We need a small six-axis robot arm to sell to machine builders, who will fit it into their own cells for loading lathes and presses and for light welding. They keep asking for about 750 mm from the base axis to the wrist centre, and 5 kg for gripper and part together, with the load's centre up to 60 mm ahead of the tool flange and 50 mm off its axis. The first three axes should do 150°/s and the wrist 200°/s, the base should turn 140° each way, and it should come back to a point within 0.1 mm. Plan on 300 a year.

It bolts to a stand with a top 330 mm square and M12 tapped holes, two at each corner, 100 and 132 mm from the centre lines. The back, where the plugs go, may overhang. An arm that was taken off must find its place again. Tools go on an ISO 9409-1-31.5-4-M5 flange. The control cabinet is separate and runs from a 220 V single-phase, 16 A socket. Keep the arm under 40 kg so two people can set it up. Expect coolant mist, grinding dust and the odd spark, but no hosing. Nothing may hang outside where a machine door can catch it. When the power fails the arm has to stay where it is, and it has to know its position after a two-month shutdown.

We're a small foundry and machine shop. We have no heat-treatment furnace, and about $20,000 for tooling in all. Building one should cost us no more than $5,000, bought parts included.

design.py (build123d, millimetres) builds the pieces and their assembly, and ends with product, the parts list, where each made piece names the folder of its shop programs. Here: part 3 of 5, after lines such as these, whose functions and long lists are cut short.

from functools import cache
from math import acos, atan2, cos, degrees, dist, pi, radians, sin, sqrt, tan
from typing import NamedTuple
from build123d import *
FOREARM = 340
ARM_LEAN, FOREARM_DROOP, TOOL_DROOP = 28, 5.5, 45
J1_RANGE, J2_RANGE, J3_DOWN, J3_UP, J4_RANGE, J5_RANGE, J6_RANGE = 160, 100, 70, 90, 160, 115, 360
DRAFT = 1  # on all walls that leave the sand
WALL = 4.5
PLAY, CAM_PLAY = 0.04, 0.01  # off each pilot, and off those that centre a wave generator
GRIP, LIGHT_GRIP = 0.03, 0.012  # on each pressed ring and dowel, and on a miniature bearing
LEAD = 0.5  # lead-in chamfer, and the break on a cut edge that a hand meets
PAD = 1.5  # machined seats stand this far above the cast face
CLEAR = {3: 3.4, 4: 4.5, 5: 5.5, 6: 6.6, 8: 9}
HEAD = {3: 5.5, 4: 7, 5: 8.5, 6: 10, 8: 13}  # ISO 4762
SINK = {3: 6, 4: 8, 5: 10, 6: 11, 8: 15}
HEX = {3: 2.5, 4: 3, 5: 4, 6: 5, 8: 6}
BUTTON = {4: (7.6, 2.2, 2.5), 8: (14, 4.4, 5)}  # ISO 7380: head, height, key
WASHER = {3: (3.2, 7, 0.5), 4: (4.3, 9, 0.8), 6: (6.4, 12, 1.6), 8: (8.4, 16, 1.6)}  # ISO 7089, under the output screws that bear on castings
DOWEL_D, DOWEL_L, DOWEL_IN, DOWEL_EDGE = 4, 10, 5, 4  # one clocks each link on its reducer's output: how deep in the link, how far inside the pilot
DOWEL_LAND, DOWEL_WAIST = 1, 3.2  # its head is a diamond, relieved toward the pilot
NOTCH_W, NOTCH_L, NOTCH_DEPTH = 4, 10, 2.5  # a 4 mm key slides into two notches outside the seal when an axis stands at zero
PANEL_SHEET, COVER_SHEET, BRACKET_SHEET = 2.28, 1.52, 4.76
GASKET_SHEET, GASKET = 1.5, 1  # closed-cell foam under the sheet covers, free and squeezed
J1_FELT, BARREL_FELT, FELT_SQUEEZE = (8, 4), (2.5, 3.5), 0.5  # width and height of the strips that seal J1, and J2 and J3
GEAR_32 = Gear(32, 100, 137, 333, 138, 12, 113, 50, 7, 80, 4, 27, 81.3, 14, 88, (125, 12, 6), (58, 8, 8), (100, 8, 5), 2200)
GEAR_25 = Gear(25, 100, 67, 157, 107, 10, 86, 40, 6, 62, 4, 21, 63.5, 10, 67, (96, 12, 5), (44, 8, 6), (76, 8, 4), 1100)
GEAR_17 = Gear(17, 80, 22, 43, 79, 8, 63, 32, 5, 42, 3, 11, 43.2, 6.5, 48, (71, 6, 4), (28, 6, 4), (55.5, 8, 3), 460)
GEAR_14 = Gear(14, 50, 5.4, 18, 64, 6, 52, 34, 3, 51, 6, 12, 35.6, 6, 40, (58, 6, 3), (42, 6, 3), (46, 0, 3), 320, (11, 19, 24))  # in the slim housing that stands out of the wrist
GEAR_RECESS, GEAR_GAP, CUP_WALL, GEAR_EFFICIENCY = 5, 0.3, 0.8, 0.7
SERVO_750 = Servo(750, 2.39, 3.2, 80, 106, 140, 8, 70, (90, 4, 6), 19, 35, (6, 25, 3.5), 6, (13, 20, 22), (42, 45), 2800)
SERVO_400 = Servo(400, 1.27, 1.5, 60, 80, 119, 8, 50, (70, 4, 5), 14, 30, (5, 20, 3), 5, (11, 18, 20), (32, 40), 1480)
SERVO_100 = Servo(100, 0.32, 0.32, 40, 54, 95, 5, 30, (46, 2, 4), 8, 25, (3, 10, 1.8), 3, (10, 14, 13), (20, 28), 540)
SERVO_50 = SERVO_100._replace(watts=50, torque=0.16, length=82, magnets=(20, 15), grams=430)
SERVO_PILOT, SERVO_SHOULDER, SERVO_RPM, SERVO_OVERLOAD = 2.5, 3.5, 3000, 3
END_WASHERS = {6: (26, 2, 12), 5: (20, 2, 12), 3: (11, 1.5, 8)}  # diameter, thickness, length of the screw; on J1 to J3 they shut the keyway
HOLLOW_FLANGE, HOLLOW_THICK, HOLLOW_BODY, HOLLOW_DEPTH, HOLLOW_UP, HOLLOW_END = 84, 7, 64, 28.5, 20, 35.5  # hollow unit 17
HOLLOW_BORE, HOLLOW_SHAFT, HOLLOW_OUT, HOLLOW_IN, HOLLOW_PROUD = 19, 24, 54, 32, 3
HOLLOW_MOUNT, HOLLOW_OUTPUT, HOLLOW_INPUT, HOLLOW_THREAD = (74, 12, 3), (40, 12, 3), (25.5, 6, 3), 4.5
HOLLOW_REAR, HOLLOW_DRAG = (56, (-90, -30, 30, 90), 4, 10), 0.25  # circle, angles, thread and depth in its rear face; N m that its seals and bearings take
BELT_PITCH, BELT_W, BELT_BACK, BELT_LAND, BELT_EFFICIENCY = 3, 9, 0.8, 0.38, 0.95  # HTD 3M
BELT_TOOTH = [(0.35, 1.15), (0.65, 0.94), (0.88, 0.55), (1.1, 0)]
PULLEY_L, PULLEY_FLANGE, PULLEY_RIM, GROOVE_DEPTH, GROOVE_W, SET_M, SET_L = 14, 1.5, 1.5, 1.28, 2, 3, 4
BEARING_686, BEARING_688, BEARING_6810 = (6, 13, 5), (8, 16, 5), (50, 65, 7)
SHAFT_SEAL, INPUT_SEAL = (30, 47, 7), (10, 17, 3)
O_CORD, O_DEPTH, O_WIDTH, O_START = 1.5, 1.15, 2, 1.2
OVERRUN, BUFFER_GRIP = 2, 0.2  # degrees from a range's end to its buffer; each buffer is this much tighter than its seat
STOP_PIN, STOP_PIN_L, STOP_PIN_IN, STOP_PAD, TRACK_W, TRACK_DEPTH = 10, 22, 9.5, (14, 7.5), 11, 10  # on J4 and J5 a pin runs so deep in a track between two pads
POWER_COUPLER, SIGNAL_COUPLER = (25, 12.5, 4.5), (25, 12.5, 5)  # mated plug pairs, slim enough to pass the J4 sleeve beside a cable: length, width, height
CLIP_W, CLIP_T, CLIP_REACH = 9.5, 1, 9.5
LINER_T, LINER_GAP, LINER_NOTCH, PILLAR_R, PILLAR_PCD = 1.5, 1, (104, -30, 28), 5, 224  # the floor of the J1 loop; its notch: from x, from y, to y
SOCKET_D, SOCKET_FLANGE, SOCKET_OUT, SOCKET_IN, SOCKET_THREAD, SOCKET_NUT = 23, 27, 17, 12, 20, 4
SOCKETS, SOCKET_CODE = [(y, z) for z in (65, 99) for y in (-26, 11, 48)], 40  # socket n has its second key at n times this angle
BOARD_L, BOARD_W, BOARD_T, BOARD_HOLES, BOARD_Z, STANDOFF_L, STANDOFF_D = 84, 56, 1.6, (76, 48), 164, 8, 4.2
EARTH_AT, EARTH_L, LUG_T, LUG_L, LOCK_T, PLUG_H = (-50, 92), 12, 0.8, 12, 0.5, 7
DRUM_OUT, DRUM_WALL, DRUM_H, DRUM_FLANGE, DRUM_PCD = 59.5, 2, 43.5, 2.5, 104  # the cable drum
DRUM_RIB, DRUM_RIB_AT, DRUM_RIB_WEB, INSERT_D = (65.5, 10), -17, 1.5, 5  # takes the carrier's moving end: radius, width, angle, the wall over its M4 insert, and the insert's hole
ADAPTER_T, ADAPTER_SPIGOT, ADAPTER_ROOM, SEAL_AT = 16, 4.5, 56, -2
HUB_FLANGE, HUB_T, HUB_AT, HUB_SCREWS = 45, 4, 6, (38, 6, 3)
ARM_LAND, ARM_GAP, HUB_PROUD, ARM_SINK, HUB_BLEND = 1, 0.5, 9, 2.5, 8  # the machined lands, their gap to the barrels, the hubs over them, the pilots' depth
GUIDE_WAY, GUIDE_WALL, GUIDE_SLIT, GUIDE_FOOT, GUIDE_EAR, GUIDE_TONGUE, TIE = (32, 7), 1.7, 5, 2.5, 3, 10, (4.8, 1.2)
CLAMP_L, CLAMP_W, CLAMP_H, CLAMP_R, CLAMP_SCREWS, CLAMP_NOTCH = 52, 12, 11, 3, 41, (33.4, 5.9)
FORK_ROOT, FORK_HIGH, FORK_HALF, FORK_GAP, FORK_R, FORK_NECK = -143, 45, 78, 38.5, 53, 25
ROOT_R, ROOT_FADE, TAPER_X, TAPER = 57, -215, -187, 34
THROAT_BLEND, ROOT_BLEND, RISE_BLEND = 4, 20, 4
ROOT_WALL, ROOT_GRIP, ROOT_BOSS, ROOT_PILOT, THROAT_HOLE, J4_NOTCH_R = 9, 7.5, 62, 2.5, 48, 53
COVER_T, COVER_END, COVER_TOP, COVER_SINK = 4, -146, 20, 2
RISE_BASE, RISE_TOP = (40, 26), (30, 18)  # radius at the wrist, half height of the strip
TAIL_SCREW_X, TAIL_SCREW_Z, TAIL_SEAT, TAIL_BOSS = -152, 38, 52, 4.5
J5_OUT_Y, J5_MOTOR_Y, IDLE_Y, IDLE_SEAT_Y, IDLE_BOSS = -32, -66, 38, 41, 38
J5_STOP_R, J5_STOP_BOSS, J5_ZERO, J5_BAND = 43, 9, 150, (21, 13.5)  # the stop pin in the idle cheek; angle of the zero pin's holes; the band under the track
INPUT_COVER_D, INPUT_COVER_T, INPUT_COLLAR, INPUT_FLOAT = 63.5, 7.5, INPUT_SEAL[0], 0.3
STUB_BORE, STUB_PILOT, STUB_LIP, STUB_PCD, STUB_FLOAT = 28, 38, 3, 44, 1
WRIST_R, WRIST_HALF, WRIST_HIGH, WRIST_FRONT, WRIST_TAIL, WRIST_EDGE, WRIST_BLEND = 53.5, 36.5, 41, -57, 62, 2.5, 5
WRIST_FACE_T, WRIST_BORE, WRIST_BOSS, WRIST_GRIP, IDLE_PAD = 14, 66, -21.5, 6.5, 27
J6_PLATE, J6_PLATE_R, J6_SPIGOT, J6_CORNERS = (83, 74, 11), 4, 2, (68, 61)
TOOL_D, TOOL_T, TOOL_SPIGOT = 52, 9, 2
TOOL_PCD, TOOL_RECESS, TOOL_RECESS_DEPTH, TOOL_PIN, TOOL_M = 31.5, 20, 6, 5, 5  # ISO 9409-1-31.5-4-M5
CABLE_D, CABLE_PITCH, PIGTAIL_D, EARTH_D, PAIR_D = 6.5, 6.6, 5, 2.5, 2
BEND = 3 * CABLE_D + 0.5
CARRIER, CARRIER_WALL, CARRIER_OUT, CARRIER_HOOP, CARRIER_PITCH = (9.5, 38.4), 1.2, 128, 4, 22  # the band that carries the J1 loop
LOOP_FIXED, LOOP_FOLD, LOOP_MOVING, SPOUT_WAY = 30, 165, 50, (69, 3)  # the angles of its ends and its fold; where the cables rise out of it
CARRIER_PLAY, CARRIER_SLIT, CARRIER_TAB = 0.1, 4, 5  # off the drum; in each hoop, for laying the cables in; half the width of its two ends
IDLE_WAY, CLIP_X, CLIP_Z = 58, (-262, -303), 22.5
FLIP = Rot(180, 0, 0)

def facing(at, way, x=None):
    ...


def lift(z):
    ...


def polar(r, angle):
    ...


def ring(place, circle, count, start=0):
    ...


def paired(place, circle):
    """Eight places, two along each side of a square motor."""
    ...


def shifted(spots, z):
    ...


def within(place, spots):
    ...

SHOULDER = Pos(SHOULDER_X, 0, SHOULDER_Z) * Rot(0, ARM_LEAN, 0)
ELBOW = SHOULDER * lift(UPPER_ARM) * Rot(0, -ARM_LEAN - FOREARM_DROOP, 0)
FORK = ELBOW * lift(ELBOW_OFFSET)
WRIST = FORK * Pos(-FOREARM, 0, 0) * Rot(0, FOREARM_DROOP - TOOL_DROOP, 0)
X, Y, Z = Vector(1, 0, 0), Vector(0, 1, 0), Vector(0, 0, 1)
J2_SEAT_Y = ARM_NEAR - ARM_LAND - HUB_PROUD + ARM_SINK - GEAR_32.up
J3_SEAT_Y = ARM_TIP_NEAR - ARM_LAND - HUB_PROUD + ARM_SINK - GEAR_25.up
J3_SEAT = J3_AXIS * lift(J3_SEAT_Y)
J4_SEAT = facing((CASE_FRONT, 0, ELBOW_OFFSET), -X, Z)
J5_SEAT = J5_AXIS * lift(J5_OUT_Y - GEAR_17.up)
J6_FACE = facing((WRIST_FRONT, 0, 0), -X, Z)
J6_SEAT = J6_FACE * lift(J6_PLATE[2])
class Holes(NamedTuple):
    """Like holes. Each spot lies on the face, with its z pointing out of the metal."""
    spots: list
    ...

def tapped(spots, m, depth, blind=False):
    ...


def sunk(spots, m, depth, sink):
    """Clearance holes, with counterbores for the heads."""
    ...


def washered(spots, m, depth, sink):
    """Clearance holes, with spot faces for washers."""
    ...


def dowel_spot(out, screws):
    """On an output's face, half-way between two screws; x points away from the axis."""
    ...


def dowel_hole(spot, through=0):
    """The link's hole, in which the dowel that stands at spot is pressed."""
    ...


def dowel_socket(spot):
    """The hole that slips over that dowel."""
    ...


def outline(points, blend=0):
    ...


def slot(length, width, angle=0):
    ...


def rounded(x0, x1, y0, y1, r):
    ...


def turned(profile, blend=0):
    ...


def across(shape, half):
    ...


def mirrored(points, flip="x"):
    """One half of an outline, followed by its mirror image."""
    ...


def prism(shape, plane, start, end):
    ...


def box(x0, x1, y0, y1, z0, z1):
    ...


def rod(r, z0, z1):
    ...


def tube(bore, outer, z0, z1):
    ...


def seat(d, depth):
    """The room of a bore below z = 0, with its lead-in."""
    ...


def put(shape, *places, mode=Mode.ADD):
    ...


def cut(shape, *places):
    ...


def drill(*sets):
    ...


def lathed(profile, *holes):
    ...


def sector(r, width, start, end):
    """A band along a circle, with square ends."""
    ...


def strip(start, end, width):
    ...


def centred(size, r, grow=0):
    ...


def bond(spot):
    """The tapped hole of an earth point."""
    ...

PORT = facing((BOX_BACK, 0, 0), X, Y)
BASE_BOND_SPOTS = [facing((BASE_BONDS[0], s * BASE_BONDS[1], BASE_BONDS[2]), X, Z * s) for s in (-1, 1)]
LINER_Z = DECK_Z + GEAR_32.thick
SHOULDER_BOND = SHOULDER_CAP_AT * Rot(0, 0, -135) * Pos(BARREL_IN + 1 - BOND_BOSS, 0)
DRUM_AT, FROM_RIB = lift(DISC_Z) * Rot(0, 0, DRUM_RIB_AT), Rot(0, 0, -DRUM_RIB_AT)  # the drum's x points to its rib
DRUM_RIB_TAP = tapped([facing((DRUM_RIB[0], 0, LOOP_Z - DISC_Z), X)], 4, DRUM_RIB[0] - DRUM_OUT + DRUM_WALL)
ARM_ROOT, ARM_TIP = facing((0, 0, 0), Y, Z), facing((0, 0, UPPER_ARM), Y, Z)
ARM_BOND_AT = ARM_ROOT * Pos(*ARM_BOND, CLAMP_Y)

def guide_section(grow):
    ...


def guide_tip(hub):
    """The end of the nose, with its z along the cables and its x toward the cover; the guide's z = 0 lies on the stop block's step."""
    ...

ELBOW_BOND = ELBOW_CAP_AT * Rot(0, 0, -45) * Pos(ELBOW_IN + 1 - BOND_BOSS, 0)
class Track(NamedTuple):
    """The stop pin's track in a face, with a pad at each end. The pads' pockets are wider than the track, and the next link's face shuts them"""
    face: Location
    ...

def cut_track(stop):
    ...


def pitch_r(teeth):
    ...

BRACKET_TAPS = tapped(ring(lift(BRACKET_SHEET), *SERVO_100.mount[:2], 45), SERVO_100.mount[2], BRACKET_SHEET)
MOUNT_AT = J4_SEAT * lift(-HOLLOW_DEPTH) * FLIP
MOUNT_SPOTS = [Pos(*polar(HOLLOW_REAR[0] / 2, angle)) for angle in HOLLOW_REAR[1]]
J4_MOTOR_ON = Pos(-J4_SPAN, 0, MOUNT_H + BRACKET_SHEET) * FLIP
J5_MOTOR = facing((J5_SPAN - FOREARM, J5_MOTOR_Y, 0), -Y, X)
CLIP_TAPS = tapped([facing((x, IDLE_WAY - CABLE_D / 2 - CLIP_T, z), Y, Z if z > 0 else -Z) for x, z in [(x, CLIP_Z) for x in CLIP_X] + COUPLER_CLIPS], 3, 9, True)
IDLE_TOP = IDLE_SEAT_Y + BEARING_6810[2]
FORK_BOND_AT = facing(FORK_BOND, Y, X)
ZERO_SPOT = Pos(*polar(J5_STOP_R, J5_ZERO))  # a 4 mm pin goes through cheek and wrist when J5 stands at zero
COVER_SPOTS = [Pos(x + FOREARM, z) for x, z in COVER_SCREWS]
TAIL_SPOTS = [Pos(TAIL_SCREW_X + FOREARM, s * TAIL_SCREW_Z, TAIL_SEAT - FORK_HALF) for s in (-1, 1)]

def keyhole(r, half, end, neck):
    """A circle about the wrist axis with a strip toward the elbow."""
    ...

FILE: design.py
def cover_rise(inset):
    """The raised round and strip over the pulleys and the belt."""
    end = FOREARM + FORK_ROOT
    with BuildPart() as rise:
        for (r, half), z in ((RISE_BASE, COVER_T - 1.2 * inset), (RISE_TOP, COVER_TOP - inset)):
            with BuildSketch(Plane.XY.offset(z)):
                add(keyhole(r - inset * 0.5, half - inset * 0.5, end, 14))
        loft(ruled=True)
        fillet(rise.faces().sort_by(Axis.Z)[-1].edges().sort_by(Axis.X)[:-1], 6 - inset)
    return rise.part


def under_slope(rise):
    slope, knee = tan(radians(TAPER)), TAPER_X + FOREARM
    return prism(outline([(0, rise + knee * slope), (FOREARM, rise - (FOREARM - knee) * slope), (FOREARM, -FOREARM), (-FOREARM, -FOREARM), (-FOREARM, rise + knee * slope)]), Plane.XZ, -FORK_HALF, FORK_HALF)


@cache
def cover_underside():
    """What the mould's core fills."""
    with BuildPart() as under:
        put(cover_rise(COVER_T - 0.5))
        put(box(-FOREARM, FOREARM, -FORK_HALF, FORK_HALF, -FOREARM, 0))
        put(under_slope(0.5), mode=Mode.INTERSECT)
    return under.part


@cache
def cover_skin():
    deep = FORK_HALF - TAIL_SEAT + 8
    with BuildPart() as skin:
        with BuildSketch(Plane.XY.offset(-deep)):
            add(keyhole(FORK_R + 0.4, FORK_HIGH + 0.4, FOREARM + COVER_END + 0.4, FORK_NECK))
        extrude(amount=deep + COVER_T, taper=DRAFT)
        put(cover_rise(0))
        put(under_slope(COVER_T + 1.2), mode=Mode.INTERSECT)
        level = skin.edges().filter_by_position(Axis.Z, COVER_T - 0.1, COVER_T + 0.1).filter_by_position(Axis.X, -FORK_R, TAPER_X + FOREARM - 5)
        fillet([e for e in level if e.bounding_box().max.Y < RISE_BASE[0] + 1 and e.bounding_box().min.Y > -RISE_BASE[0] - 1], RISE_BLEND)
    return skin.part


COVER_GRIP = COVER_T - COVER_SINK
TAIL_GRIP = 4


def cover_holes():
    """Counterbores and holes, as the cavity's pins form them."""
    with BuildPart() as pins:
        for spots, grip in ((COVER_SPOTS, COVER_GRIP), (TAIL_SPOTS, TAIL_GRIP)):
            put(turned([(0, 0), (CLEAR[3] / 2, 0), (CLEAR[3] / 2, grip), (SINK[3] / 2, grip), (SINK[3] / 2 + 0.2, grip + 10), (0, grip + 10)]), *spots)
    return pins.part


def tail_boss():
    return turned([(0, 0), (TAIL_BOSS - 0.2, 0), (TAIL_BOSS, 8), (0, 8)])


def make_side_cover():
    with BuildPart() as cover:
        put(cover_skin())
        cut(cover_underside().cut(*[spot * tail_boss() for spot in TAIL_SPOTS]))
        cut(cover_holes())
    return cover.part


# The J5 input shaft and its cover, in the reducer's frame
J5_PULLEY_Z = -(J5_OUT_Y - GEAR_17.up - J5_MOTOR_Y) - SERVO_100.tip
J5_BEARING_Z = -GEAR_17.down - INPUT_COVER_T + 1.5
J5_CAM_FROM, J5_CAM_TO = -2, 10
J5_TIP_Z = GEAR_17.up - BEARING_686[2]
J5_KEYS = (J5_PULLEY_Z + PULLEY_L / 2, (J5_CAM_FROM + J5_CAM_TO) / 2)
J5_SHAFT_PROFILE = [(0, J5_PULLEY_Z), (BEARING_688[0] / 2, J5_PULLEY_Z, LEAD), (BEARING_688[0] / 2, J5_BEARING_Z + BEARING_688[2]), (INPUT_COLLAR / 2, J5_BEARING_Z + BEARING_688[2], 0.3),
                    (INPUT_COLLAR / 2, J5_CAM_FROM), (BEARING_688[0] / 2, J5_CAM_FROM), (BEARING_688[0] / 2, J5_CAM_TO - 0.2), (BEARING_686[0] / 2, J5_CAM_TO - 0.2), (BEARING_686[0] / 2, GEAR_17.up, LEAD), (0, GEAR_17.up)]
J5_SPACER_L, J5_SPACER_BORE = J5_TIP_Z - INPUT_FLOAT - J5_CAM_TO, BEARING_686[0] + 0.1
J5_SPACER_PROFILE = [(J5_SPACER_BORE / 2, 0), (INPUT_COLLAR / 2, 0, LEAD), (INPUT_COLLAR / 2, J5_SPACER_L, 1), (J5_SPACER_BORE / 2, J5_SPACER_L)]


def keyway(shaft, key, z):
    """A key's room in a shaft along z, on its +x side."""
    return prism(Pos(0, z) * slot(key[1], key[0], 90), Plane.YZ, shaft / 2 - key[2], shaft)


def make_j5_shaft():
    with BuildPart() as shaft:
        put(turned(J5_SHAFT_PROFILE))
        for z in J5_KEYS:
            cut(keyway(SERVO_100.shaft, SERVO_100.key, z))
    return shaft.part


def make_j5_spacer():  # leads the cam's thrust to the inner ring of the tip bearing
    return lathed(J5_SPACER_PROFILE)


def spigot(gear):
    """An adapter's pilot in the reducer, with its O-ring groove; z = 0 on the reducer's input face."""
    r = (gear.recess - CAM_PLAY) / 2
    return [(r, 0), (r, O_START), (r - O_DEPTH, O_START), (r - O_DEPTH, O_START + O_WIDTH), (r, O_START + O_WIDTH), (r, ADAPTER_SPIGOT, LEAD)]


INPUT_SEAL_Z, INPUT_SEAT = -0.5, (BEARING_688[1] - LIGHT_GRIP) / 2
INPUT_COVER_PROFILE = [(BEARING_688[1] / 2 - 1.3, -INPUT_COVER_T), (INPUT_COVER_D / 2, -INPUT_COVER_T, LEAD), (INPUT_COVER_D / 2, 0), *spigot(GEAR_17), (GEAR_17.recess / 2 - 4, ADAPTER_SPIGOT),
                       (GEAR_17.recess / 2 - 4, INPUT_SEAL_Z + INPUT_SEAL[2]), (INPUT_SEAL[1] / 2, INPUT_SEAL_Z + INPUT_SEAL[2], 0.3), (INPUT_SEAL[1] / 2, INPUT_SEAL_Z), (INPUT_SEAT, INPUT_SEAL_Z, 0.2),
                       (INPUT_SEAT, 1.5 - INPUT_COVER_T), (BEARING_688[1] / 2 - 1.3, 1.5 - INPUT_COVER_T)]
INPUT_COVER_GRIP = 4
INPUT_COVER_HOLES = sunk(paired(lift(-INPUT_COVER_T) * FLIP, GEAR_17.inlet[0]), 3, INPUT_COVER_T, INPUT_COVER_T - INPUT_COVER_GRIP)


def make_j5_input_cover():
    return lathed(INPUT_COVER_PROFILE, *INPUT_COVER_HOLES)


# The reducer's crossed rollers fix the wrist along its axis, so the idle bearing's inner ring slides on the stub
STUB_L, STUB_JOURNAL = IDLE_TOP - IDLE_Y + STUB_FLOAT + STUB_LIP, BEARING_6810[0] - CAM_PLAY
STUB_PROFILE = [(STUB_BORE / 2, -4, 1), ((STUB_PILOT - PLAY) / 2, -4, LEAD), ((STUB_PILOT - PLAY) / 2, 0), (STUB_JOURNAL / 2, 0, LEAD), (STUB_JOURNAL / 2, STUB_L - STUB_LIP),
                (BEARING_6810[0] / 2 + 2, STUB_L - STUB_LIP), (BEARING_6810[0] / 2 + 2, STUB_L, LEAD), (STUB_BORE / 2, STUB_L, 1)]
STUB_HOLES = Holes(ring(lift(STUB_L), STUB_PCD, 4, 45), CLEAR[3], STUB_L)


def make_idle_stub():
    return lathed(STUB_PROFILE, STUB_HOLES)


# ================================================================ wrist
WRIST_AXIS = facing((0, 0, 0), Y, X)
WRIST_IDLE = WRIST_AXIS * lift(IDLE_Y)
WRIST_OUTPUT = WRIST_AXIS * lift(J5_OUT_Y) * FLIP

WRIST_HOLES = washered(ring(WRIST_AXIS * lift(WRIST_BOSS), *GEAR_17.output[:2]), 4, WRIST_BOSS - J5_OUT_Y, WRIST_BOSS - J5_OUT_Y - WRIST_GRIP + 0.5)
WRIST_DOWEL = dowel_hole(WRIST_AXIS * lift(J5_OUT_Y) * dowel_spot(GEAR_17.out, GEAR_17.output[1]))
WRIST_SIDE = WRIST_AXIS * lift(WRIST_HALF)
J5_TRACK = Track(WRIST_SIDE, J5_STOP_R, J5_RANGE)
WRIST_ZERO = Holes([WRIST_SIDE * ZERO_SPOT], NOTCH_W, WALL, "ream", True)
STUB_TAPS = tapped(ring(WRIST_IDLE, STUB_PCD, 4, 45), 3, IDLE_Y - WRIST_HALF + WALL)
J6_CORNER_SPOTS = [Pos(sx * J6_CORNERS[0] / 2, sy * J6_CORNERS[1] / 2) for sx in (-1, 1) for sy in (-1, 1)]
WRIST_TAPS = tapped(within(J6_FACE, J6_CORNER_SPOTS), 4, 10.5, True)


@cache
def wrist_skin():
    with BuildPart() as wrist:
        with BuildSketch(mode=Mode.PRIVATE) as side:
            add(rounded(WRIST_FRONT - 12, WRIST_TAIL, -WRIST_HIGH, WRIST_HIGH, 4))
            Circle(WRIST_R)
            fillet([v for v in side.vertices() if abs(dist((v.X, v.Y), (0, 0)) - WRIST_R) < 0.01], WRIST_BLEND)
        put(across(side.sketch, WRIST_HALF))
        fillet([e for f in wrist.faces().filter_by(Plane.XZ) for e in f.edges()], WRIST_EDGE)
        split(bisect_by=Plane.YZ.offset(WRIST_FRONT))
        put(turned([(0, -PAD), (IDLE_PAD, -PAD), (IDLE_PAD - 0.1, 0), (0, 0)]), WRIST_IDLE)
    return wrist.part


@cache
def wrist_room():
    """The J6 motor's room, less the boss on the J5 output and the band under the stop track"""
    half = WRIST_HALF - WALL
    with BuildPart() as room:
        with BuildSketch(Plane.XZ):
            Circle(WRIST_R - WALL - 0.5)
            add(rounded(WRIST_FRONT, WRIST_TAIL - WALL - 0.5, WALL + 0.5 - WRIST_HIGH, WRIST_HIGH - WALL - 0.5, 3))
            add(rounded(-2 * WRIST_R, WRIST_FRONT + WRIST_FACE_T, -WRIST_R, WRIST_R, 0), mode=Mode.SUBTRACT)
        extrude(amount=half, both=True)
        cut(turned([(0, -half), (GEAR_17.body / 2 + 4, -half), (GEAR_17.out / 2, WRIST_BOSS), (0, WRIST_BOSS)]), WRIST_AXIS)
        cut(prism(sector(J5_STOP_R, J5_BAND[0], -J5_TRACK.end - 10, J5_ZERO + 7), Plane.XY, -J5_BAND[1], 0), WRIST_SIDE)
    return room.part


def make_wrist_body():
    with BuildPart() as wrist:
        put(wrist_skin())
        cut(wrist_room())
        cut(seat(WRIST_BORE, WRIST_FACE_T + 1), J6_FACE)
        cut(seat(STUB_PILOT, IDLE_Y - WRIST_HALF + WALL), WRIST_IDLE)
        cut(rod(GEAR_17.body / 2 + 1, GEAR_17.proud - 0.5, WRIST_HALF), WRIST_OUTPUT)
        cut(seat(GEAR_17.out, GEAR_17.proud - 0.5), WRIST_OUTPUT * lift(GEAR_17.proud - 0.5))
        cut(rod(GEAR_17.bore / 2, -1.5, 0), WRIST_OUTPUT)
        cut_track(J5_TRACK)
        drill(*WRIST_HOLES, WRIST_DOWEL, WRIST_ZERO, STUB_TAPS, WRIST_TAPS)
    return wrist.part


J6_BACK = lift(-J6_SPIGOT) * FLIP
J6_CORNER_GRIP, J6_GEAR_GRIP = 6.6, 7
J6_FRONT_HOLES = sunk(within(lift(J6_PLATE[2]), J6_CORNER_SPOTS), 4, J6_PLATE[2], J6_PLATE[2] - J6_CORNER_GRIP)
J6_BACK_HOLES = [*sunk(ring(J6_BACK, *GEAR_14.mount[:2]), 3, J6_PLATE[2] + J6_SPIGOT, J6_PLATE[2] + J6_SPIGOT - J6_GEAR_GRIP),
                 tapped(ring(lift(-J6_SPIGOT) * Rot(0, 0, 90) * FLIP, *SERVO_50.mount[:2], -45), 4, 6.5, True)]


def make_j6_plate():
    with BuildPart() as plate:
        with BuildSketch():
            RectangleRounded(*J6_PLATE[:2], J6_PLATE_R)
        extrude(amount=J6_PLATE[2])
        put(turned([(0, 0), ((WRIST_BORE - PLAY) / 2, 0), ((WRIST_BORE - PLAY) / 2, -J6_SPIGOT, LEAD), (0, -J6_SPIGOT)]))
        cut(seat(GEAR_14.body, GEAR_14.down + 0.2), lift(J6_PLATE[2]))
        cut(seat(SERVO_50.pilot, J6_PLATE[2] + J6_SPIGOT), J6_BACK)
        drill(*J6_FRONT_HOLES, *J6_BACK_HOLES)
    return plate.part


TOOL_PROFILE = [(0, -TOOL_SPIGOT), ((GEAR_14.bore - PLAY) / 2, -TOOL_SPIGOT, LEAD), ((GEAR_14.bore - PLAY) / 2, 0), (TOOL_D / 2, 0, LEAD), (TOOL_D / 2, TOOL_T, LEAD),
                (TOOL_RECESS / 2, TOOL_T, LEAD), (TOOL_RECESS / 2, TOOL_T - TOOL_RECESS_DEPTH), (0, TOOL_T - TOOL_RECESS_DEPTH)]
TOOL_GRIP = 5.5
TOOL_HOLES = [*sunk(ring(lift(TOOL_T), *GEAR_14.output[:2], 30), 3, TOOL_T, TOOL_T - TOOL_GRIP), tapped(ring(lift(TOOL_T), TOOL_PCD, 4, 45), TOOL_M, TOOL_T),
              Holes(ring(lift(TOOL_T), TOOL_PCD, 1), TOOL_PIN, TOOL_T, "ream")]
J6_OUTPUT_ON = Rot(0, 0, 180 / GEAR_14.output[1])
TOOL_DOWEL = dowel_hole(J6_OUTPUT_ON * dowel_spot(GEAR_14.out, GEAR_14.output[1]), TOOL_T)  # J6 is at zero when the pin hole lies square to the J6 plate's edge


def make_tool_flange():
    return lathed(TOOL_PROFILE, *TOOL_HOLES, TOOL_DOWEL)


# ================================================================ motor adapters and cam hubs of J1 to J3; z = 0 on the reducer's input face
def adapter_profile(gear, servo):
    r, seal, floor = gear.body / 2 - 0.5, SHAFT_SEAL[1] / 2, SERVO_SHOULDER - ADAPTER_T
    return [(servo.pilot / 2, -ADAPTER_T, LEAD), (r, -ADAPTER_T, LEAD), (r, 0), *spigot(gear), (ADAPTER_ROOM / 2, ADAPTER_SPIGOT), (ADAPTER_ROOM / 2, SEAL_AT), (seal, SEAL_AT, LEAD),
            (seal, SEAL_AT - SHAFT_SEAL[2]), (seal - 3.5, SEAL_AT - SHAFT_SEAL[2]), (seal - 3.5, floor), (servo.pilot / 2, floor)]


def adapter_holes(gear, servo):
    face = lift(-ADAPTER_T) * FLIP
    return [Holes(paired(face, gear.inlet[0]), CLEAR[gear.inlet[2]], ADAPTER_T), tapped(ring(face, *servo.mount[:2], 45), servo.mount[2], 10, True)]


def make_j1_adapter():
    return lathed(adapter_profile(GEAR_32, SERVO_400), *adapter_holes(GEAR_32, SERVO_400))


def make_j2_adapter():
    return lathed(adapter_profile(GEAR_32, SERVO_750), *adapter_holes(GEAR_32, SERVO_750))


def make_j3_adapter():
    return lathed(adapter_profile(GEAR_25, SERVO_400), *adapter_holes(GEAR_25, SERVO_400))


HUB_PILOT = SHAFT_SEAL[0] - CAM_PLAY


def hub_end(servo):
    return servo.tip + 0.5 - ADAPTER_T


def hub_profile(servo):
    r, bore, low = SHAFT_SEAL[0] / 2, servo.shaft / 2, SERVO_SHOULDER - ADAPTER_T
    return [(bore, low, LEAD), (r, low, 1), (r, HUB_AT), (HUB_FLANGE / 2, HUB_AT, LEAD), (HUB_FLANGE / 2, HUB_AT + HUB_T, LEAD), (HUB_PILOT / 2, HUB_AT + HUB_T), (HUB_PILOT / 2, hub_end(servo), LEAD), (bore, hub_end(servo))]


def key_top(shaft, key):
    """How far a hub's keyway reaches from the axis, DIN 6885."""
    return shaft / 2 - key[2] + key[0] + 0.2


HUB_HOLES = Holes(ring(lift(HUB_AT) * FLIP, *HUB_SCREWS[:2], 30), CLEAR[3], HUB_T)


def make_cam_hub(servo):
    with BuildPart() as hub:
        put(turned(hub_profile(servo)))
        cut(box(0, key_top(servo.shaft, servo.key), -servo.key[0] / 2, servo.key[0] / 2, -ADAPTER_T, servo.tip))
        drill(HUB_HOLES)
    return hub.part


def make_cam_hub_14():
    return make_cam_hub(SERVO_400)


def make_cam_hub_19():
    return make_cam_hub(SERVO_750)


# ================================================================ bought drives
def spline_face(gear):
    return GEAR_RECESS - gear.down


def cup_floor(gear):
    return gear.up - 2 * gear.output[2] - (2 if gear.out < gear.teeth else 5)


def journal(gear):
    """The output's diameter inside its crossed roller bearing."""
    return min(gear.out, gear.teeth - 1)


def inlet_taps(gear):
    return tapped(paired(lift(-gear.down) * FLIP, gear.inlet[0])[:gear.inlet[1]], gear.inlet[2], 2.5 * gear.inlet[2])


def flange_taps(gear):
    return tapped(ring(lift(gear.thick), *gear.mount[:2]), gear.mount[2], gear.thick)


def output_taps(gear):
    return tapped(ring(lift(gear.up), *gear.output[:2]), gear.output[2], 2 * gear.output[2])


def cam_taps(gear):
    return tapped(ring(lift(HUB_AT + HUB_T - gear.down) * FLIP, *HUB_SCREWS[:2], 30), HUB_SCREWS[2], gear.width - HUB_T)


def make_gear_housing(gear):
    """Circular spline, flange and the outer ring of the output bearing."""
    body, flange, top, inner, cup = gear.body / 2, gear.flange / 2, gear.up - gear.proud, journal(gear) / 2 + GEAR_GAP, gear.teeth / 2 + GEAR_GAP
    seams = [p for z in gear.seams for p in ((body, z - 0.4), (body - 0.4, z), (body, z + 0.4))]
    profile = [(gear.recess / 2, -gear.down, LEAD), (body, -gear.down, LEAD), (body, 0), (flange, 0, LEAD), (flange, gear.thick, LEAD), (body, gear.thick), *seams, (body, top, LEAD),
               (inner, top), (inner, cup_floor(gear) + GEAR_GAP), (cup, cup_floor(gear) + GEAR_GAP), (cup, spline_face(gear)), (gear.recess / 2, spline_face(gear))]
    through = Holes(ring(lift(gear.thick), *gear.mount[:2], 180 / gear.mount[1]), CLEAR[gear.mount[2]], gear.thick)
    return lathed(profile, through, flange_taps(gear), inlet_taps(gear))


def make_flexspline(gear):
    """The thin cup, and the output flange that it is bolted to."""
    rim, floor, cup, out = spline_face(gear) + GEAR_GAP, cup_floor(gear), gear.teeth / 2, gear.out / 2
    neck = [(out, gear.up - gear.proud + GEAR_GAP), (journal(gear) / 2, gear.up - gear.proud + GEAR_GAP)] * (gear.out > journal(gear))
    with BuildPart() as spline:
        put(turned([(gear.bore / 2, gear.up), (out, gear.up, LEAD), *neck, (journal(gear) / 2, floor), (cup, floor), (cup, rim), (cup - CUP_WALL, rim), (cup - CUP_WALL, floor - 2), (gear.bore / 2, floor - 2)]))
        if gear is GEAR_17:
            cut(rod(BEARING_686[1] / 2, J5_TIP_Z, gear.up))
        drill(output_taps(gear), dowel_socket(lift(gear.up) * dowel_spot(gear.out, gear.output[1])))
    return spline.part


def keyed_bore(servo, z0, z1):
    with BuildPart() as bore:
        put(rod(servo.shaft / 2, z0, z1))
        put(box(0, key_top(servo.shaft, servo.key), -servo.key[0] / 2, servo.key[0] / 2, z0, z1))
    return bore.part


def make_wave_generator(gear, hub=None):
    """The cam in its thin bearing: bored for a hub, or with a keyed hub of its own."""
    low = spline_face(gear) + 1
    with BuildPart() as cam:
        put(rod(gear.teeth / 2 - CUP_WALL - GEAR_GAP, low, low + gear.width))
        if hub:
            put(rod(SERVO_100.shaft / 2 + 3, *hub))
            cut(keyed_bore(SERVO_100, *hub))
        else:
            cut(rod(HUB_FLANGE / 2 + LEAD, low, low + HUB_T))
            cut(rod(SHAFT_SEAL[0] / 2, low, low + gear.width))
            drill(cam_taps(gear))
    return cam.part


J6_MOTOR_Z = -J6_PLATE[2] - J6_SPIGOT
J6_CAM_HUB = (J6_MOTOR_Z + SERVO_SHOULDER, J6_MOTOR_Z + SERVO_50.tip + LEAD)
HOLLOW_OUTPUT_TAPS = tapped(ring(lift(HOLLOW_UP), *HOLLOW_OUTPUT[:2]), HOLLOW_OUTPUT[2], HOLLOW_THREAD)
HOLLOW_REAR_TAPS = tapped(within(lift(-HOLLOW_DEPTH) * FLIP, MOUNT_SPOTS), *HOLLOW_REAR[2:])
HOLLOW_INPUT_TAPS = tapped(ring(lift(-HOLLOW_END) * FLIP, *HOLLOW_INPUT[:2]), HOLLOW_INPUT[2], HOLLOW_THREAD)


def make_hollow_housing():
    body, flange, top, bore, out = HOLLOW_BODY / 2, HOLLOW_FLANGE / 2, HOLLOW_UP - HOLLOW_PROUD, HOLLOW_SHAFT / 2 + GEAR_GAP, HOLLOW_OUT / 2 + GEAR_GAP
    profile = [(bore, -HOLLOW_DEPTH), (body, -HOLLOW_DEPTH, LEAD), (body, 0), (flange, 0), (flange, HOLLOW_THICK), (body, HOLLOW_THICK), (body, top, LEAD), (out, top), (out, 2), (bore, 2)]
    return lathed(profile, Holes(ring(lift(HOLLOW_THICK), *HOLLOW_MOUNT[:2]), CLEAR[HOLLOW_MOUNT[2]], HOLLOW_THICK), HOLLOW_REAR_TAPS)


def make_hollow_output():
    bore, low = HOLLOW_SHAFT / 2 + GEAR_GAP, 2 + GEAR_GAP
    return lathed([(bore, low), (HOLLOW_OUT / 2, low), (HOLLOW_OUT / 2, HOLLOW_UP, LEAD), (bore, HOLLOW_UP)], HOLLOW_OUTPUT_TAPS,
                  dowel_socket(lift(HOLLOW_UP) * dowel_spot(HOLLOW_OUT, HOLLOW_OUTPUT[1])))


def make_hollow_input():
    step = -HOLLOW_DEPTH - GEAR_GAP
    profile = [(HOLLOW_BORE / 2, -HOLLOW_END), (HOLLOW_IN / 2, -HOLLOW_END), (HOLLOW_IN / 2, step), (HOLLOW_SHAFT / 2, step), (HOLLOW_SHAFT / 2, HOLLOW_UP + 1, LEAD), (HOLLOW_BORE / 2, HOLLOW_UP + 1)]
    return lathed(profile, HOLLOW_INPUT_TAPS)


def rotor_steps(servo):
    """Shaft, magnets, brake disc and encoder disc, each as radius, from, to."""
    magnets, brake, encoder = -servo.flange - 8, -0.72 * servo.length, -0.9 * servo.length
    return [(servo.shaft / 2 + 2, encoder, SERVO_SHOULDER), (servo.magnets[0] / 2, magnets - servo.magnets[1], magnets), (0.35 * servo.frame, brake - 3, brake), (0.25 * servo.frame, encoder - 1, encoder)]


def plug_z(servo):
    return -round(2 / 3 * servo.length)


def key_z(servo):
    return servo.tip - 2 - servo.key[1] / 2


def shaft_tap(servo):
    return tapped([lift(servo.tip)], servo.end, 2.5 * servo.end)


def make_servo_stator(servo):
    """Frame, windings, brake, encoder cover and plug."""
    corners, (high, wide, long), cover = ring(Pos(), servo.mount[0], 4, 45), servo.plug, round(0.8 * servo.length)
    with BuildPart() as stator:
        with BuildSketch():
            Rectangle(servo.frame, servo.frame)
            Circle(servo.corner / 2, mode=Mode.INTERSECT)
        extrude(amount=-cover)
        cut(rod(HEAD[servo.mount[2]] / 2 + 1.5, -cover, -servo.flange), *corners)
        put(turned([(0, -cover), (servo.mount[0] / 2 - servo.mount[2] - 1, -cover), (servo.mount[0] / 2 - servo.mount[2] - 1, -servo.length, 2), (0, -servo.length)]))
        put(turned([(0, 0), (servo.pilot / 2, 0), (servo.pilot / 2, SERVO_PILOT, LEAD), (0, SERVO_PILOT)]))
        put(box(servo.frame / 2, servo.frame / 2 + high, -wide / 2, wide / 2, plug_z(servo) - long / 2, plug_z(servo) + long / 2))
        for r, low, top in rotor_steps(servo):
            cut(rod(r + GEAR_GAP, low - GEAR_GAP, top + GEAR_GAP))
        drill(Holes(ring(Pos(), *servo.mount[:2], 45), CLEAR[servo.mount[2]], servo.flange))
    return stator.part


def make_servo_rotor(servo):
    with BuildPart() as rotor:
        put(turned([(0, 0), (servo.shaft / 2, 0), (servo.shaft / 2, servo.tip, LEAD), (0, servo.tip)]))
        for step in rotor_steps(servo):
            put(rod(*step))
        cut(keyway(servo.shaft, servo.key, key_z(servo)))
        drill(shaft_tap(servo))
    return rotor.part


def make_key(servo):  # DIN 6885 A
    with BuildPart() as key:
        put(prism(slot(servo.key[1], servo.key[0]), Plane.XY, 0, servo.key[0]))
        chamfer(key.edges().filter_by(Plane.XY), 0.2 if servo.key[0] < 5 else 0.3)
    return key.part


def make_end_washer(m):
    return tube(CLEAR[m], END_WASHERS[m][0], 0, END_WASHERS[m][1])


def set_screw_taps(teeth):
    wall = pitch_r(teeth) - SERVO_100.shaft / 2
    return tapped([facing((*polar(pitch_r(teeth), a), 0), (*polar(1, a), 0)) for a in (90, 180)], SET_M, wall + LEAD)


def make_pulley(teeth, *flanges):
    """HTD 3M for a keyed 8 mm shaft; z = 0 in the middle. flanges: a place for each, with its z toward that end."""
    tip = pitch_r(teeth) - BELT_LAND
    with BuildPart() as pulley:
        with BuildSketch():
            Circle(tip)
            with PolarLocations(tip, teeth):
                SlotOverall(2 * GROOVE_DEPTH, GROOVE_W, mode=Mode.SUBTRACT)
        extrude(amount=PULLEY_L / 2, both=True)
        for end in flanges:
            put(rod(tip + PULLEY_RIM, PULLEY_L / 2 - PULLEY_FLANGE, PULLEY_L / 2), end)
        cut(keyed_bore(SERVO_100, -PULLEY_L, PULLEY_L))
        drill(set_screw_taps(teeth))
    return pulley.part


def make_belt(teeth, span):
    """Round two like pulleys, one at the origin and one at x = span."""
    r = pitch_r(teeth)
    half = span + pi * r

    def along(s, h):
        side, s = divmod(s % (2 * half), half)
        x, y = polar(r + h, 90 - degrees(max(s - span, 0) / r))
        x += min(s, span) - span / 2
        return (span / 2 - x, -y) if side else (span / 2 + x, y)

    tooth = mirrored([(u, -BELT_LAND - depth) for u, depth in BELT_TOOTH][::-1])[::-1]
    with BuildPart() as belt:
        with BuildSketch():
            with Locations((span / 2, 0)):
                SlotCenterToCenter(span, 2 * (r + BELT_BACK))
            add(outline([along(k * BELT_PITCH + u, h) for k in range(round(2 * half / BELT_PITCH)) for u, h in tooth]), mode=Mode.SUBTRACT)
        extrude(amount=BELT_W / 2, both=True)
    return belt.part


# ================================================================ standard parts
def make_inner_ring(size):
    return tube(size[0], size[0] + 0.32 * (size[1] - size[0]), 0, size[2])


def make_outer_ring(size):
    return tube(size[0] + 0.32 * (size[1] - size[0]) + 0.5, size[1], 0, size[2])


def make_shaft_seal():
    r, outer, w = SHAFT_SEAL[0] / 2, SHAFT_SEAL[1] / 2, SHAFT_SEAL[2]
    return turned([(r + 1.5, 0), (outer, 0, LEAD), (outer, w, LEAD), (outer - 2, w), (outer - 2, 2), (r + 2.5, 2), (r + 2.5, w - 0.5), (r + 1.5, w - 0.5), (r, w - 2), (r + 1.5, 2)])


def make_input_seal():
    r, outer, w = INPUT_SEAL[0] / 2, INPUT_SEAL[1] / 2, INPUT_SEAL[2]
    return turned([(r + 0.8, 0), (outer, 0, 0.2), (outer, w, 0.2), (outer - 1, w), (outer - 1, 1), (r + 1.5, 1), (r + 0.8, w - 0.3), (r, w - 1)])


def o_ring_bore(gear):
    return round(gear.recess - 2 * O_CORD)


def make_o_ring(gear):
    with BuildPart() as o_ring:
        Torus((o_ring_bore(gear) + O_CORD) / 2, O_CORD / 2)
    return o_ring.part


def hexagon(flats, z0, z1):
    with BuildPart() as solid:
        with BuildSketch(Plane.XY.offset(z0)):
            RegularPolygon(flats / 2, 6, major_radius=False)
        extrude(amount=z1 - z0)
    return solid.part


def shank(m, length):
    return [(0, -length), (m / 2, -length, 0.12 * m), (m / 2, 0)]


def make_cap_screw(m, length):  # ISO 4762
    with BuildPart() as screw:
        put(turned([*shank(m, length), (HEAD[m] / 2, 0), (HEAD[m] / 2, m, 0.1 * m), (0, m)]))
        cut(hexagon(HEX[m], 0.45 * m, m))
    return screw.part


def make_button_screw(m, length):  # ISO 7380
    head, high, flats = BUTTON[m]
    with BuildPart() as screw:
        put(turned([*shank(m, length), (head / 2, 0), (head / 2, 0.15 * high), (0.42 * head, 0.6 * high), (0.22 * head, high), (0, high)]))
        cut(hexagon(flats, 0.4 * high, high))
    return screw.part


def make_washer(m):
    return tube(*WASHER[m][:2], 0, WASHER[m][2])


def make_set_screw(m, length):  # ISO 4026
    with BuildPart() as screw:
        put(turned([*shank(m, length), (0, 0)]))
        cut(hexagon(m / 2, -0.4 * m, 0))
    return screw.part


STOP_PIN_TAP = tapped([Pos()], 6, 10, True)


def make_stop_pin():  # ISO 8735; z = 0 on the end by which it is pulled
    return lathed([(0, -STOP_PIN_L), (STOP_PIN / 2, -STOP_PIN_L, LEAD), (STOP_PIN / 2, 0, LEAD), (0, 0)], STOP_PIN_TAP)


def make_dowel():
    r, land = DOWEL_D / 2, DOWEL_LAND / 2
    relief = outline(mirrored([(DOWEL_WAIST / 2, 0), (land, sqrt(r ** 2 - land ** 2)), (land, DOWEL_D), (DOWEL_D, DOWEL_D)], "y")[:-1])
    with BuildPart() as pin:
        put(turned([(0, 0), (r, 0, 0.4), (r, DOWEL_L, 0.4), (0, DOWEL_L)]))
        cut(prism(relief, Plane.XY, DOWEL_IN, DOWEL_L), Pos(), Rot(0, 0, 180))
    return pin.part


def make_nut(m, flats, high):
    with BuildPart() as nut:
        put(hexagon(flats, 0, high))
        cut(rod(m / 2, 0, high))
    return nut.part


def make_coupler(size):
    return prism(centred(size[:2], 1), Plane.XY, 0, size[2])


def make_cable_clip(d):
    with BuildPart() as clip:
        with BuildSketch(Plane.XZ):
            add(rounded(-CLIP_W / 2, CLIP_REACH, 0, 2 * CLIP_T, 0))
            with Locations((CLIP_REACH, d / 2 + CLIP_T)):
                Circle(d / 2 + CLIP_T)
                Circle(d / 2, mode=Mode.SUBTRACT)
        extrude(amount=CLIP_W / 2, both=True)
        cut(rod(CLEAR[3] / 2, 0, 2 * CLIP_T))
    return clip.part


def make_coupler_clip():
    wide, near, far = POWER_COUPLER[1], CLIP_REACH - POWER_COUPLER[2], CLIP_REACH + SIGNAL_COUPLER[2]
    with BuildPart() as clip:
        with BuildSketch(Plane.XZ):
            add(rounded(-CLIP_W / 2, CLIP_REACH, 0, 2 * CLIP_T, 0))
            add(rounded(near - CLIP_T, far + CLIP_T, 0, wide + 2 * CLIP_T, CLIP_T))
            add(rounded(near, far, CLIP_T, CLIP_T + wide, 0), mode=Mode.SUBTRACT)
        extrude(amount=CLIP_W / 2, both=True)
        cut(rod(CLEAR[3] / 2, 0, 2 * CLIP_T))
    return clip.part


def make_throat_plug():
    r = THROAT_HOLE / 2
    return turned([(0, 1.5), (r + 3, 1.5, 1), (r + 3, 0), (r + 0.2, 0), (r + 0.2, -WALL), (r + 0.8, -WALL - 0.5), (r - 1, -WALL - 2), (r - 3, -WALL - 2), (r - 3, -1), (0, -1)])


def make_zero_plug():
    r = (NOTCH_W + BUFFER_GRIP) / 2
    return turned([(0, 1.5), (r + 1, 1.5, LEAD), (r + 1, 0), (r, 0), (r, -WALL, LEAD), (0, -WALL)])


def make_felt(r, size):  # a strip that is stuck round a circle
    return tube(2 * r, 2 * (r + size[0]), 0, size[1])


def make_cable_tie():  # drawn tight round a guide's tongue and the cables on it
    side = GUIDE_WAY[0] / 2 + GUIDE_WALL
    with BuildSketch() as bundle:
        add(guide_section(GUIDE_WALL))
        add(rounded(CABLE_D / 2, side, -side, side, 0), mode=Mode.SUBTRACT)
    with BuildPart() as tie:
        with BuildSketch():
            offset(bundle.sketch, TIE[1])
            with Locations((0, side + TIE[0] / 2 + LEAD)):
                RectangleRounded(TIE[0], TIE[0], 1)
            add(bundle.sketch, mode=Mode.SUBTRACT)
        extrude(amount=TIE[0] / 2, both=True)
    return tie.part


# The cables' middle in the carrier's outer run, in its inner run and in the fold between them
LOOP_OUTER, LOOP_INNER = CARRIER_OUT - CARRIER[0] / 2, DRUM_OUT + CARRIER_PLAY + CARRIER[0] / 2
FOLD_R, FOLD_AT = (LOOP_OUTER - LOOP_INNER) / 2, Pos(*polar((LOOP_OUTER + LOOP_INNER) / 2, LOOP_FOLD))
CARRIER_AT = lift(LINER_Z + LINER_T)


def leaving(r, x, y):
    """The angle at which a line that comes round clockwise leaves a circle for a point outside it."""
    return degrees(atan2(y, x) + acos(r / dist((x, y), (0, 0))))


def carrier_hoop():
    """About the cables' middle, with the band on +x."""
    (wide, high), wall = CARRIER, CARRIER_WALL
    with BuildSketch() as section:
        add(rounded(-wide / 2, (wide - wall) / 2, 0, high, 0))
        add(rounded(wall - wide / 2, wide, wall, high - wall, 1), mode=Mode.SUBTRACT)
        add(rounded(-wide, 0, (high - CARRIER_SLIT) / 2, (high + CARRIER_SLIT) / 2, 0), mode=Mode.SUBTRACT)
    return prism(section.sketch, Plane.XZ, -CARRIER_HOOP / 2, CARRIER_HOOP / 2)


def make_loop_carrier():  # a band on edge with slit hoops, screwed to the base and to the drum: it keeps the J1 loop upright and off the castings
    off, rib = (CARRIER[0] - CARRIER_WALL) / 2, DRUM_RIB[0] + CARRIER_WALL / 2
    edge, far = ((Rot(0, 0, DRUM_RIB_AT) * Pos(rib, s * (CARRIER_TAB + LEAD))).position for s in (1, -1))
    wound, foot = leaving(LOOP_INNER - off, edge.X, edge.Y), Rot(0, 0, LOOP_FIXED)
    runs = [(Pos(), LOOP_OUTER, LOOP_FIXED, LOOP_FOLD, 0), (FOLD_AT, FOLD_R, LOOP_FOLD, LOOP_FOLD + 180, 0), (Pos(), LOOP_INNER, LOOP_MOVING - 10, LOOP_FOLD, 180)]
    with BuildPart() as carrier:
        with BuildSketch():
            add(sector(LOOP_OUTER + off, CARRIER_WALL, LOOP_FIXED - 3, LOOP_FOLD))
            add(FOLD_AT * sector(FOLD_R + off, CARRIER_WALL, LOOP_FOLD, LOOP_FOLD + 180))
            add(sector(LOOP_INNER - off, CARRIER_WALL, wound, LOOP_FOLD))
            add(strip(polar(LOOP_INNER - off, wound), edge, CARRIER_WALL))
            add(strip(edge, far, CARRIER_WALL))
        extrude(amount=CARRIER[1])
        for centre, r, start, end, turn in runs:
            count = round(r * radians(end - start) / CARRIER_PITCH)
            put(carrier_hoop(), *[centre * Rot(0, 0, start + (end - start) * (k + 0.5) / count) * Pos(r, 0) * Rot(0, 0, turn) for k in range(count)])
        put(box(PILLAR_PCD / 2 - CARRIER_TAB, LOOP_OUTER + off, -CARRIER_TAB, CARRIER_TAB, 0, CARRIER_WALL), foot)
        drill(Holes([foot * Pos(PILLAR_PCD / 2, 0, CARRIER_WALL), CARRIER_AT.inverse() * DRUM_AT * DRUM_RIB_TAP.spots[0] * lift(CARRIER_WALL)], CLEAR[4], CARRIER_WALL))
    return carrier.part


def make_stub_grommet():  # grips the J6 lead, so that the motor's end of it doesn't twist
    r = STUB_BORE / 2
    return turned([(PIGTAIL_D / 2, 2, 1), (r + 2.5, 2, LEAD), (r + 2.5, 0), (r + 0.2, 0), (r + 0.2, -10, 1), (PIGTAIL_D / 2, -10)])


def make_socket(joint):
    with BuildPart() as socket:
        put(turned([(0, -SOCKET_IN), (SOCKET_THREAD / 2, -SOCKET_IN, LEAD), (SOCKET_THREAD / 2, 0), (SOCKET_FLANGE / 2, 0), (SOCKET_FLANGE / 2, 3, LEAD), (SOCKET_D / 2, 3),
                    (SOCKET_D / 2, SOCKET_OUT, LEAD), (SOCKET_D / 2 - 2, SOCKET_OUT), (SOCKET_D / 2 - 2, 5), (0, 5)]))
        put(box(-1, 1, SOCKET_D / 2 - 3.5, SOCKET_D / 2 - 1, 5, SOCKET_OUT), Pos(), Rot(0, 0, joint * SOCKET_CODE))  # keys
        put(rod(1, 5, SOCKET_OUT - 4), *ring(Pos(), 6, 4))  # power pins
        put(rod(0.5, 5, SOCKET_OUT - 4), *ring(Pos(), 13, 8, 22.5))  # signal pins
    return socket.part


def make_earth_lug():
    with BuildPart() as lug:
        with BuildSketch():
            Circle(4.25)
            Rectangle(LUG_L - 4, 3.4, align=(Align.MIN, Align.CENTER))
            Circle(2.15, mode=Mode.SUBTRACT)
        extrude(amount=LUG_T)
        put(rod(2, LUG_L - 5, LUG_L), facing((0, 0, 2), X))
    return lug.part


# ================================================================ where each copy sits, and the order in which it goes in
PLACES, BODIES, JOINS = {}, {}, []


def fit(name, body, *places):
    """Enters copies of a piece on a body, and gives their names."""
    known = PLACES.setdefault(name, [])
    names = [f"{name}-{len(known) + k + 1}" for k in range(len(places))]
    known += places
    BODIES.setdefault(body, []).extend(names)
    return names


def placed(name, piece):
    return [at * piece for at in PLACES[name]]


def point(place, *at):
    return [round(v, 3) for v in (place * Pos(*at or (0, 0, 0))).position]


def way(place, toward=Z):
    return [round(v, 6) for v in (place * Pos(toward)).position - place.position]


def first(copies):
    return {"put": copies}


def bring(copies, place, travel, toward=Z):
    """A step of the order: the copies come along an axis of that place."""
    return {"put": copies, "from": way(place, toward), "travel": travel}


def bench(name, steps, place, travel, toward=Z):
    return [{"group": name, "steps": steps}, bring(["@" + name], place, travel, toward)]


def fasten(body, frame, taps, grip, length, kind="Cap screw"):
    """A screw in each of these tapped holes, through so much metal."""
    spots, lock = within(frame, shifted(taps.spots, grip)), {"Cover screw": "nylon patch", "Earth screw": "zinc plated"}.get(kind, "thread lock")
    return bring(fit(f"{kind} M{taps.d}x{length}, {lock}", body, *spots), spots[0], length + 1)


def pressed(copies, into, place, travel, toward=Z):
    JOINS.extend([copy, into, "press"] for copy in copies)
    return bring(copies, place, travel, toward)


def fasten_on_washers(body, frame, taps, grip, length):
    spots = within(frame, shifted(taps.spots, grip))
    return [bring(fit(f"Washer M{taps.d}", body, *spots), spots[0], 6), fasten(body, frame, taps, grip + WASHER[taps.d][2], length)]


def dowel(link, body, frame, hole):
    at = frame * hole.spots[0] * lift(-DOWEL_IN)
    return pressed(fit("Dowel", body, at), link[0], at, DOWEL_L)


def clamp(body, frame, at, taps, travel):
    return [bring(fit("Cable clamp", body, frame * at), frame * at, travel), fasten(body, frame, taps, CLAMP_H, 20)]


def reducer(gear, seat_at, output_at, housing, output, cam, cam_turn=0):
    name = f"Size {gear.size} reducer"
    return fit(f"{name} housing", housing, seat_at) + fit(f"{name} flexspline", output, output_at) + fit(f"{name} wave generator", cam, seat_at * Rot(0, 0, cam_turn))


def key(servo, rotor, shaft_at, z):
    at = shaft_at * facing((servo.shaft / 2 - servo.key[2], 0, z), X, Z)
    return bring(fit(f"Key {servo.key[0]}x{servo.key[1]}", rotor, at), at, 6)


def motor(servo, at, body, rotor):
    """The steps that start a motor's group: the motor and its key."""
    name = f"{servo.watts} W servo"
    return [first(fit(f"{name} stator", body, at) + fit(f"{name} rotor", rotor, at)), key(servo, rotor, at, key_z(servo))]


def end_screw(servo, at, rotor, travel):
    _, thick, length = END_WASHERS[servo.end]
    return [bring(fit(f"End washer M{servo.end}", rotor, at * lift(servo.tip + LEAD)), at, travel), fasten(rotor, at, shaft_tap(servo), thick + LEAD, length)]


def o_ring(gear, body, at):
    return {"put": fit(f"O-ring {o_ring_bore(gear)}", body, at * lift(O_START + O_WIDTH / 2)), "in_place": "opened"}

def cartridge(joint, gear, servo, seat_at, output_at, housing, output, turn=0):
    """Reducer, hub, adapter and motor of J1, J2 or J3."""
    rotor, seat_at = f"{joint} rotor", seat_at * Rot(0, 0, turn)
    face = seat_at * lift(-gear.down)
    motor_at = face * lift(-ADAPTER_T)
    adapter = fit(f"{joint} adapter", housing, face)
    seal = pressed(fit("Shaft seal", housing, face * lift(SEAL_AT - SHAFT_SEAL[2])), adapter[0], face, 15)
    return [first(reducer(gear, seat_at, output_at, housing, output, rotor)),
            bring(fit(f"Cam hub {servo.shaft}", rotor, face), face, 25, -Z),
            fasten(rotor, seat_at, cam_taps(gear), HUB_T, 10),
            *bench(f"{joint} adapter", [first(adapter), seal, o_ring(gear, housing, face)], face, 25, -Z),
            fasten(housing, seat_at, inlet_taps(gear), ADAPTER_T, 25),
            *bench(f"{joint} motor", motor(servo, motor_at, housing, rotor), face, 40, -Z),
            fasten(housing, face, adapter_holes(gear, servo)[1], servo.flange, 16),
            *end_screw(servo, motor_at, rotor, gear.up)]


def stop_block(joint, body, seat_at, hub, *lengths):
    """The reducer's flange screws, the stop block and its buffers. lengths: of the plain screws, and of those through sill and towers."""
    (circle, count, m), flange, layer = hub.gear.mount, seat_at * lift(hub.gear.thick), hub.buffer[1]
    under = round(hub.stop[0] * count / 360)
    plain, block = ring(Pos(), circle, count, 180 / count)[under:-under], fit(f"{joint} stop block", body, flange)
    ends = [flange * Rot(0, 0, s * hub.stop[0]) for s in (1, -1)]
    return [fasten(body, flange, tapped(plain, m, 0), 0, lengths[0]), bring(block, flange, 45),
            *[fasten(body, flange, tapped(holes.spots, m, 0), 0, length) for holes, length in zip((hub.sill_holes[1], hub.tower_holes[1]), lengths[1:])],
            *[pressed(fit(f"{joint} buffer", body, ends[0] * lift(z), ends[1] * lift(z) * FLIP), block[0], flange, 45) for z in (hub.stop_top - 1.5 * layer, hub.stop_top - layer / 2)]]


def felt(joint, into, body, at):
    """at: on the floor of its seat."""
    seal = fit(f"{joint} felt", body, at)
    JOINS.append([seal[0], into[0], "glue"])
    return bring(seal, at, 8)


def barrel_felt(joint, into, body, end):
    return felt(joint, into, body, end * lift(ARM_GAP + FELT_SQUEEZE - BARREL_FELT[1]))


def guide_at(seat_at, hub):
    return seat_at * lift(hub.gear.thick + hub.stop_step)


def cable_guide(joint, body, seat_at, hub):
    at = guide_at(seat_at, hub)
    guide, tie = fit(f"{joint} guide", body, at), fit("Cable tie", body, at * guide_tip(hub) * lift(-GUIDE_TONGUE / 2))
    JOINS.append([tie[0], guide[0], "tie"])
    return [bring(guide, at, 70), fasten(body, seat_at * lift(hub.gear.thick), hub.guide_taps, GUIDE_FOOT, 8, "Cover screw"), {"put": tie, "in_place": "tied"}]


def lugs(spot, *angles):
    return [spot * lift(k * LUG_T) * Rot(0, 0, angle) for k, angle in enumerate(angles)]


def earth_lugs(body, stack, travel):
    return [*[bring(fit("Earth lug", body, at), at, travel) for at in stack], bring(fit("Lock washer M4", body, stack[-1] * lift(LUG_T)), stack[0], travel)]


def earth_point(body, stack, travel=8):
    return [*earth_lugs(body, stack, travel), fasten(body, stack[-1], bond(Pos()), LUG_T + LOCK_T, 8, "Earth screw")]


def pulley(name, teeth, body, at):
    spots = within(at, shifted(set_screw_taps(teeth).spots, SERVO_100.shaft / 2 + SET_L - pitch_r(teeth)))
    return [bring(fit(name, body, at), at, 25), *[bring(fit("Set screw, thread lock", body, spot), spot, 8) for spot in spots]]


def belt_motor(joint, servo, teeth, body, at):
    """A 40 frame motor on its sliding bracket, with its pulley."""
    rotor = f"{joint} rotor"
    return [*motor(servo, at, body, rotor), bring(fit("Motor bracket", body, at), at, 30),
            fasten(body, at * lift(BRACKET_SHEET) * FLIP, BRACKET_TAPS._replace(spots=ring(lift(BRACKET_SHEET), *servo.mount[:2], -45)), servo.flange, 10),
            *pulley(f"Pulley {teeth}", teeth, rotor, at * lift(key_z(servo)))]


def bearing(name, at, outer, inner):
    return fit(f"Bearing {name} outer ring", outer, at) + fit(f"Bearing {name} inner ring", inner, at)


def seated(rings, into, place, travel, toward=Z):
    JOINS.append([rings[0], into, "press"])
    return bring(rings, place, travel, toward)


WORLD = Pos()
J3_NOW, J5_NOW = -ARM_LEAN - FOREARM_DROOP, FOREARM_DROOP - TOOL_DROOP
J1_TURN, J3_TURN, J6_TURN = -90, -90, 90  # these motors' plugs look to the side, forward, and toward the idle stub
J2_OUTPUT, J3_OUTPUT = SHOULDER * ARM_ROOT * lift(J2_SEAT_Y), SHOULDER * ARM_TIP * lift(J3_SEAT_Y)
J3_AT, J4_AT, J5_AT, J6_AT = ELBOW * J3_SEAT, ELBOW * J4_SEAT, FORK * J5_SEAT, WRIST * J6_SEAT
J4_MOTOR_AT, J5_MOTOR_AT, J6_MOTOR_AT = ELBOW * MOUNT_AT * J4_MOTOR_ON, FORK * J5_MOTOR, J6_AT * lift(J6_MOTOR_Z) * Rot(0, 0, J6_TURN)
PANEL_BACK = PORT * lift(GASKET)
PANEL_FRONT = PANEL_BACK * lift(PANEL_SHEET)
SOCKET_SPOTS = [PANEL_FRONT * Pos(*p) for p in SOCKETS]
BOARD_AT = facing((PANEL_FRONT.position.X - STANDOFF_L, 0, BOARD_Z), -X, -Y)
EARTH_STUD = PANEL_FRONT * Pos(*EARTH_AT) * FLIP
PANEL_LUGS, BASE_LUGS = lugs(EARTH_STUD * lift(PANEL_SHEET), 90, -90), [lugs(spot, angle) for spot, angle in zip(BASE_BOND_SPOTS, (0, 70))]
TURRET_LUGS, ARM_LUGS, ELBOW_LUGS, FORK_LUGS = lugs(SHOULDER_BOND, -120, 120), lugs(SHOULDER * ARM_BOND_AT, 180, 0), lugs(ELBOW * ELBOW_BOND, -120, 120), lugs(FORK * FORK_BOND_AT, -10)
J6_WAY, J5_WAY = (IDLE_WAY, CLIP_Z + CLIP_REACH), (IDLE_WAY + 2 * CLIP_T, CLIP_Z - CLIP_REACH)  # y and z in the forearm's first two clips
J5_COUPLERS, J6_COUPLERS = (spot * facing((CLIP_REACH, 0, CLIP_T + POWER_COUPLER[1] / 2), X, -Y) for spot in CLIP_TAPS.spots[2:])
J5_TURN_X = J5_COUPLERS.position.X - POWER_COUPLER[0] / 2 - BEND - 2
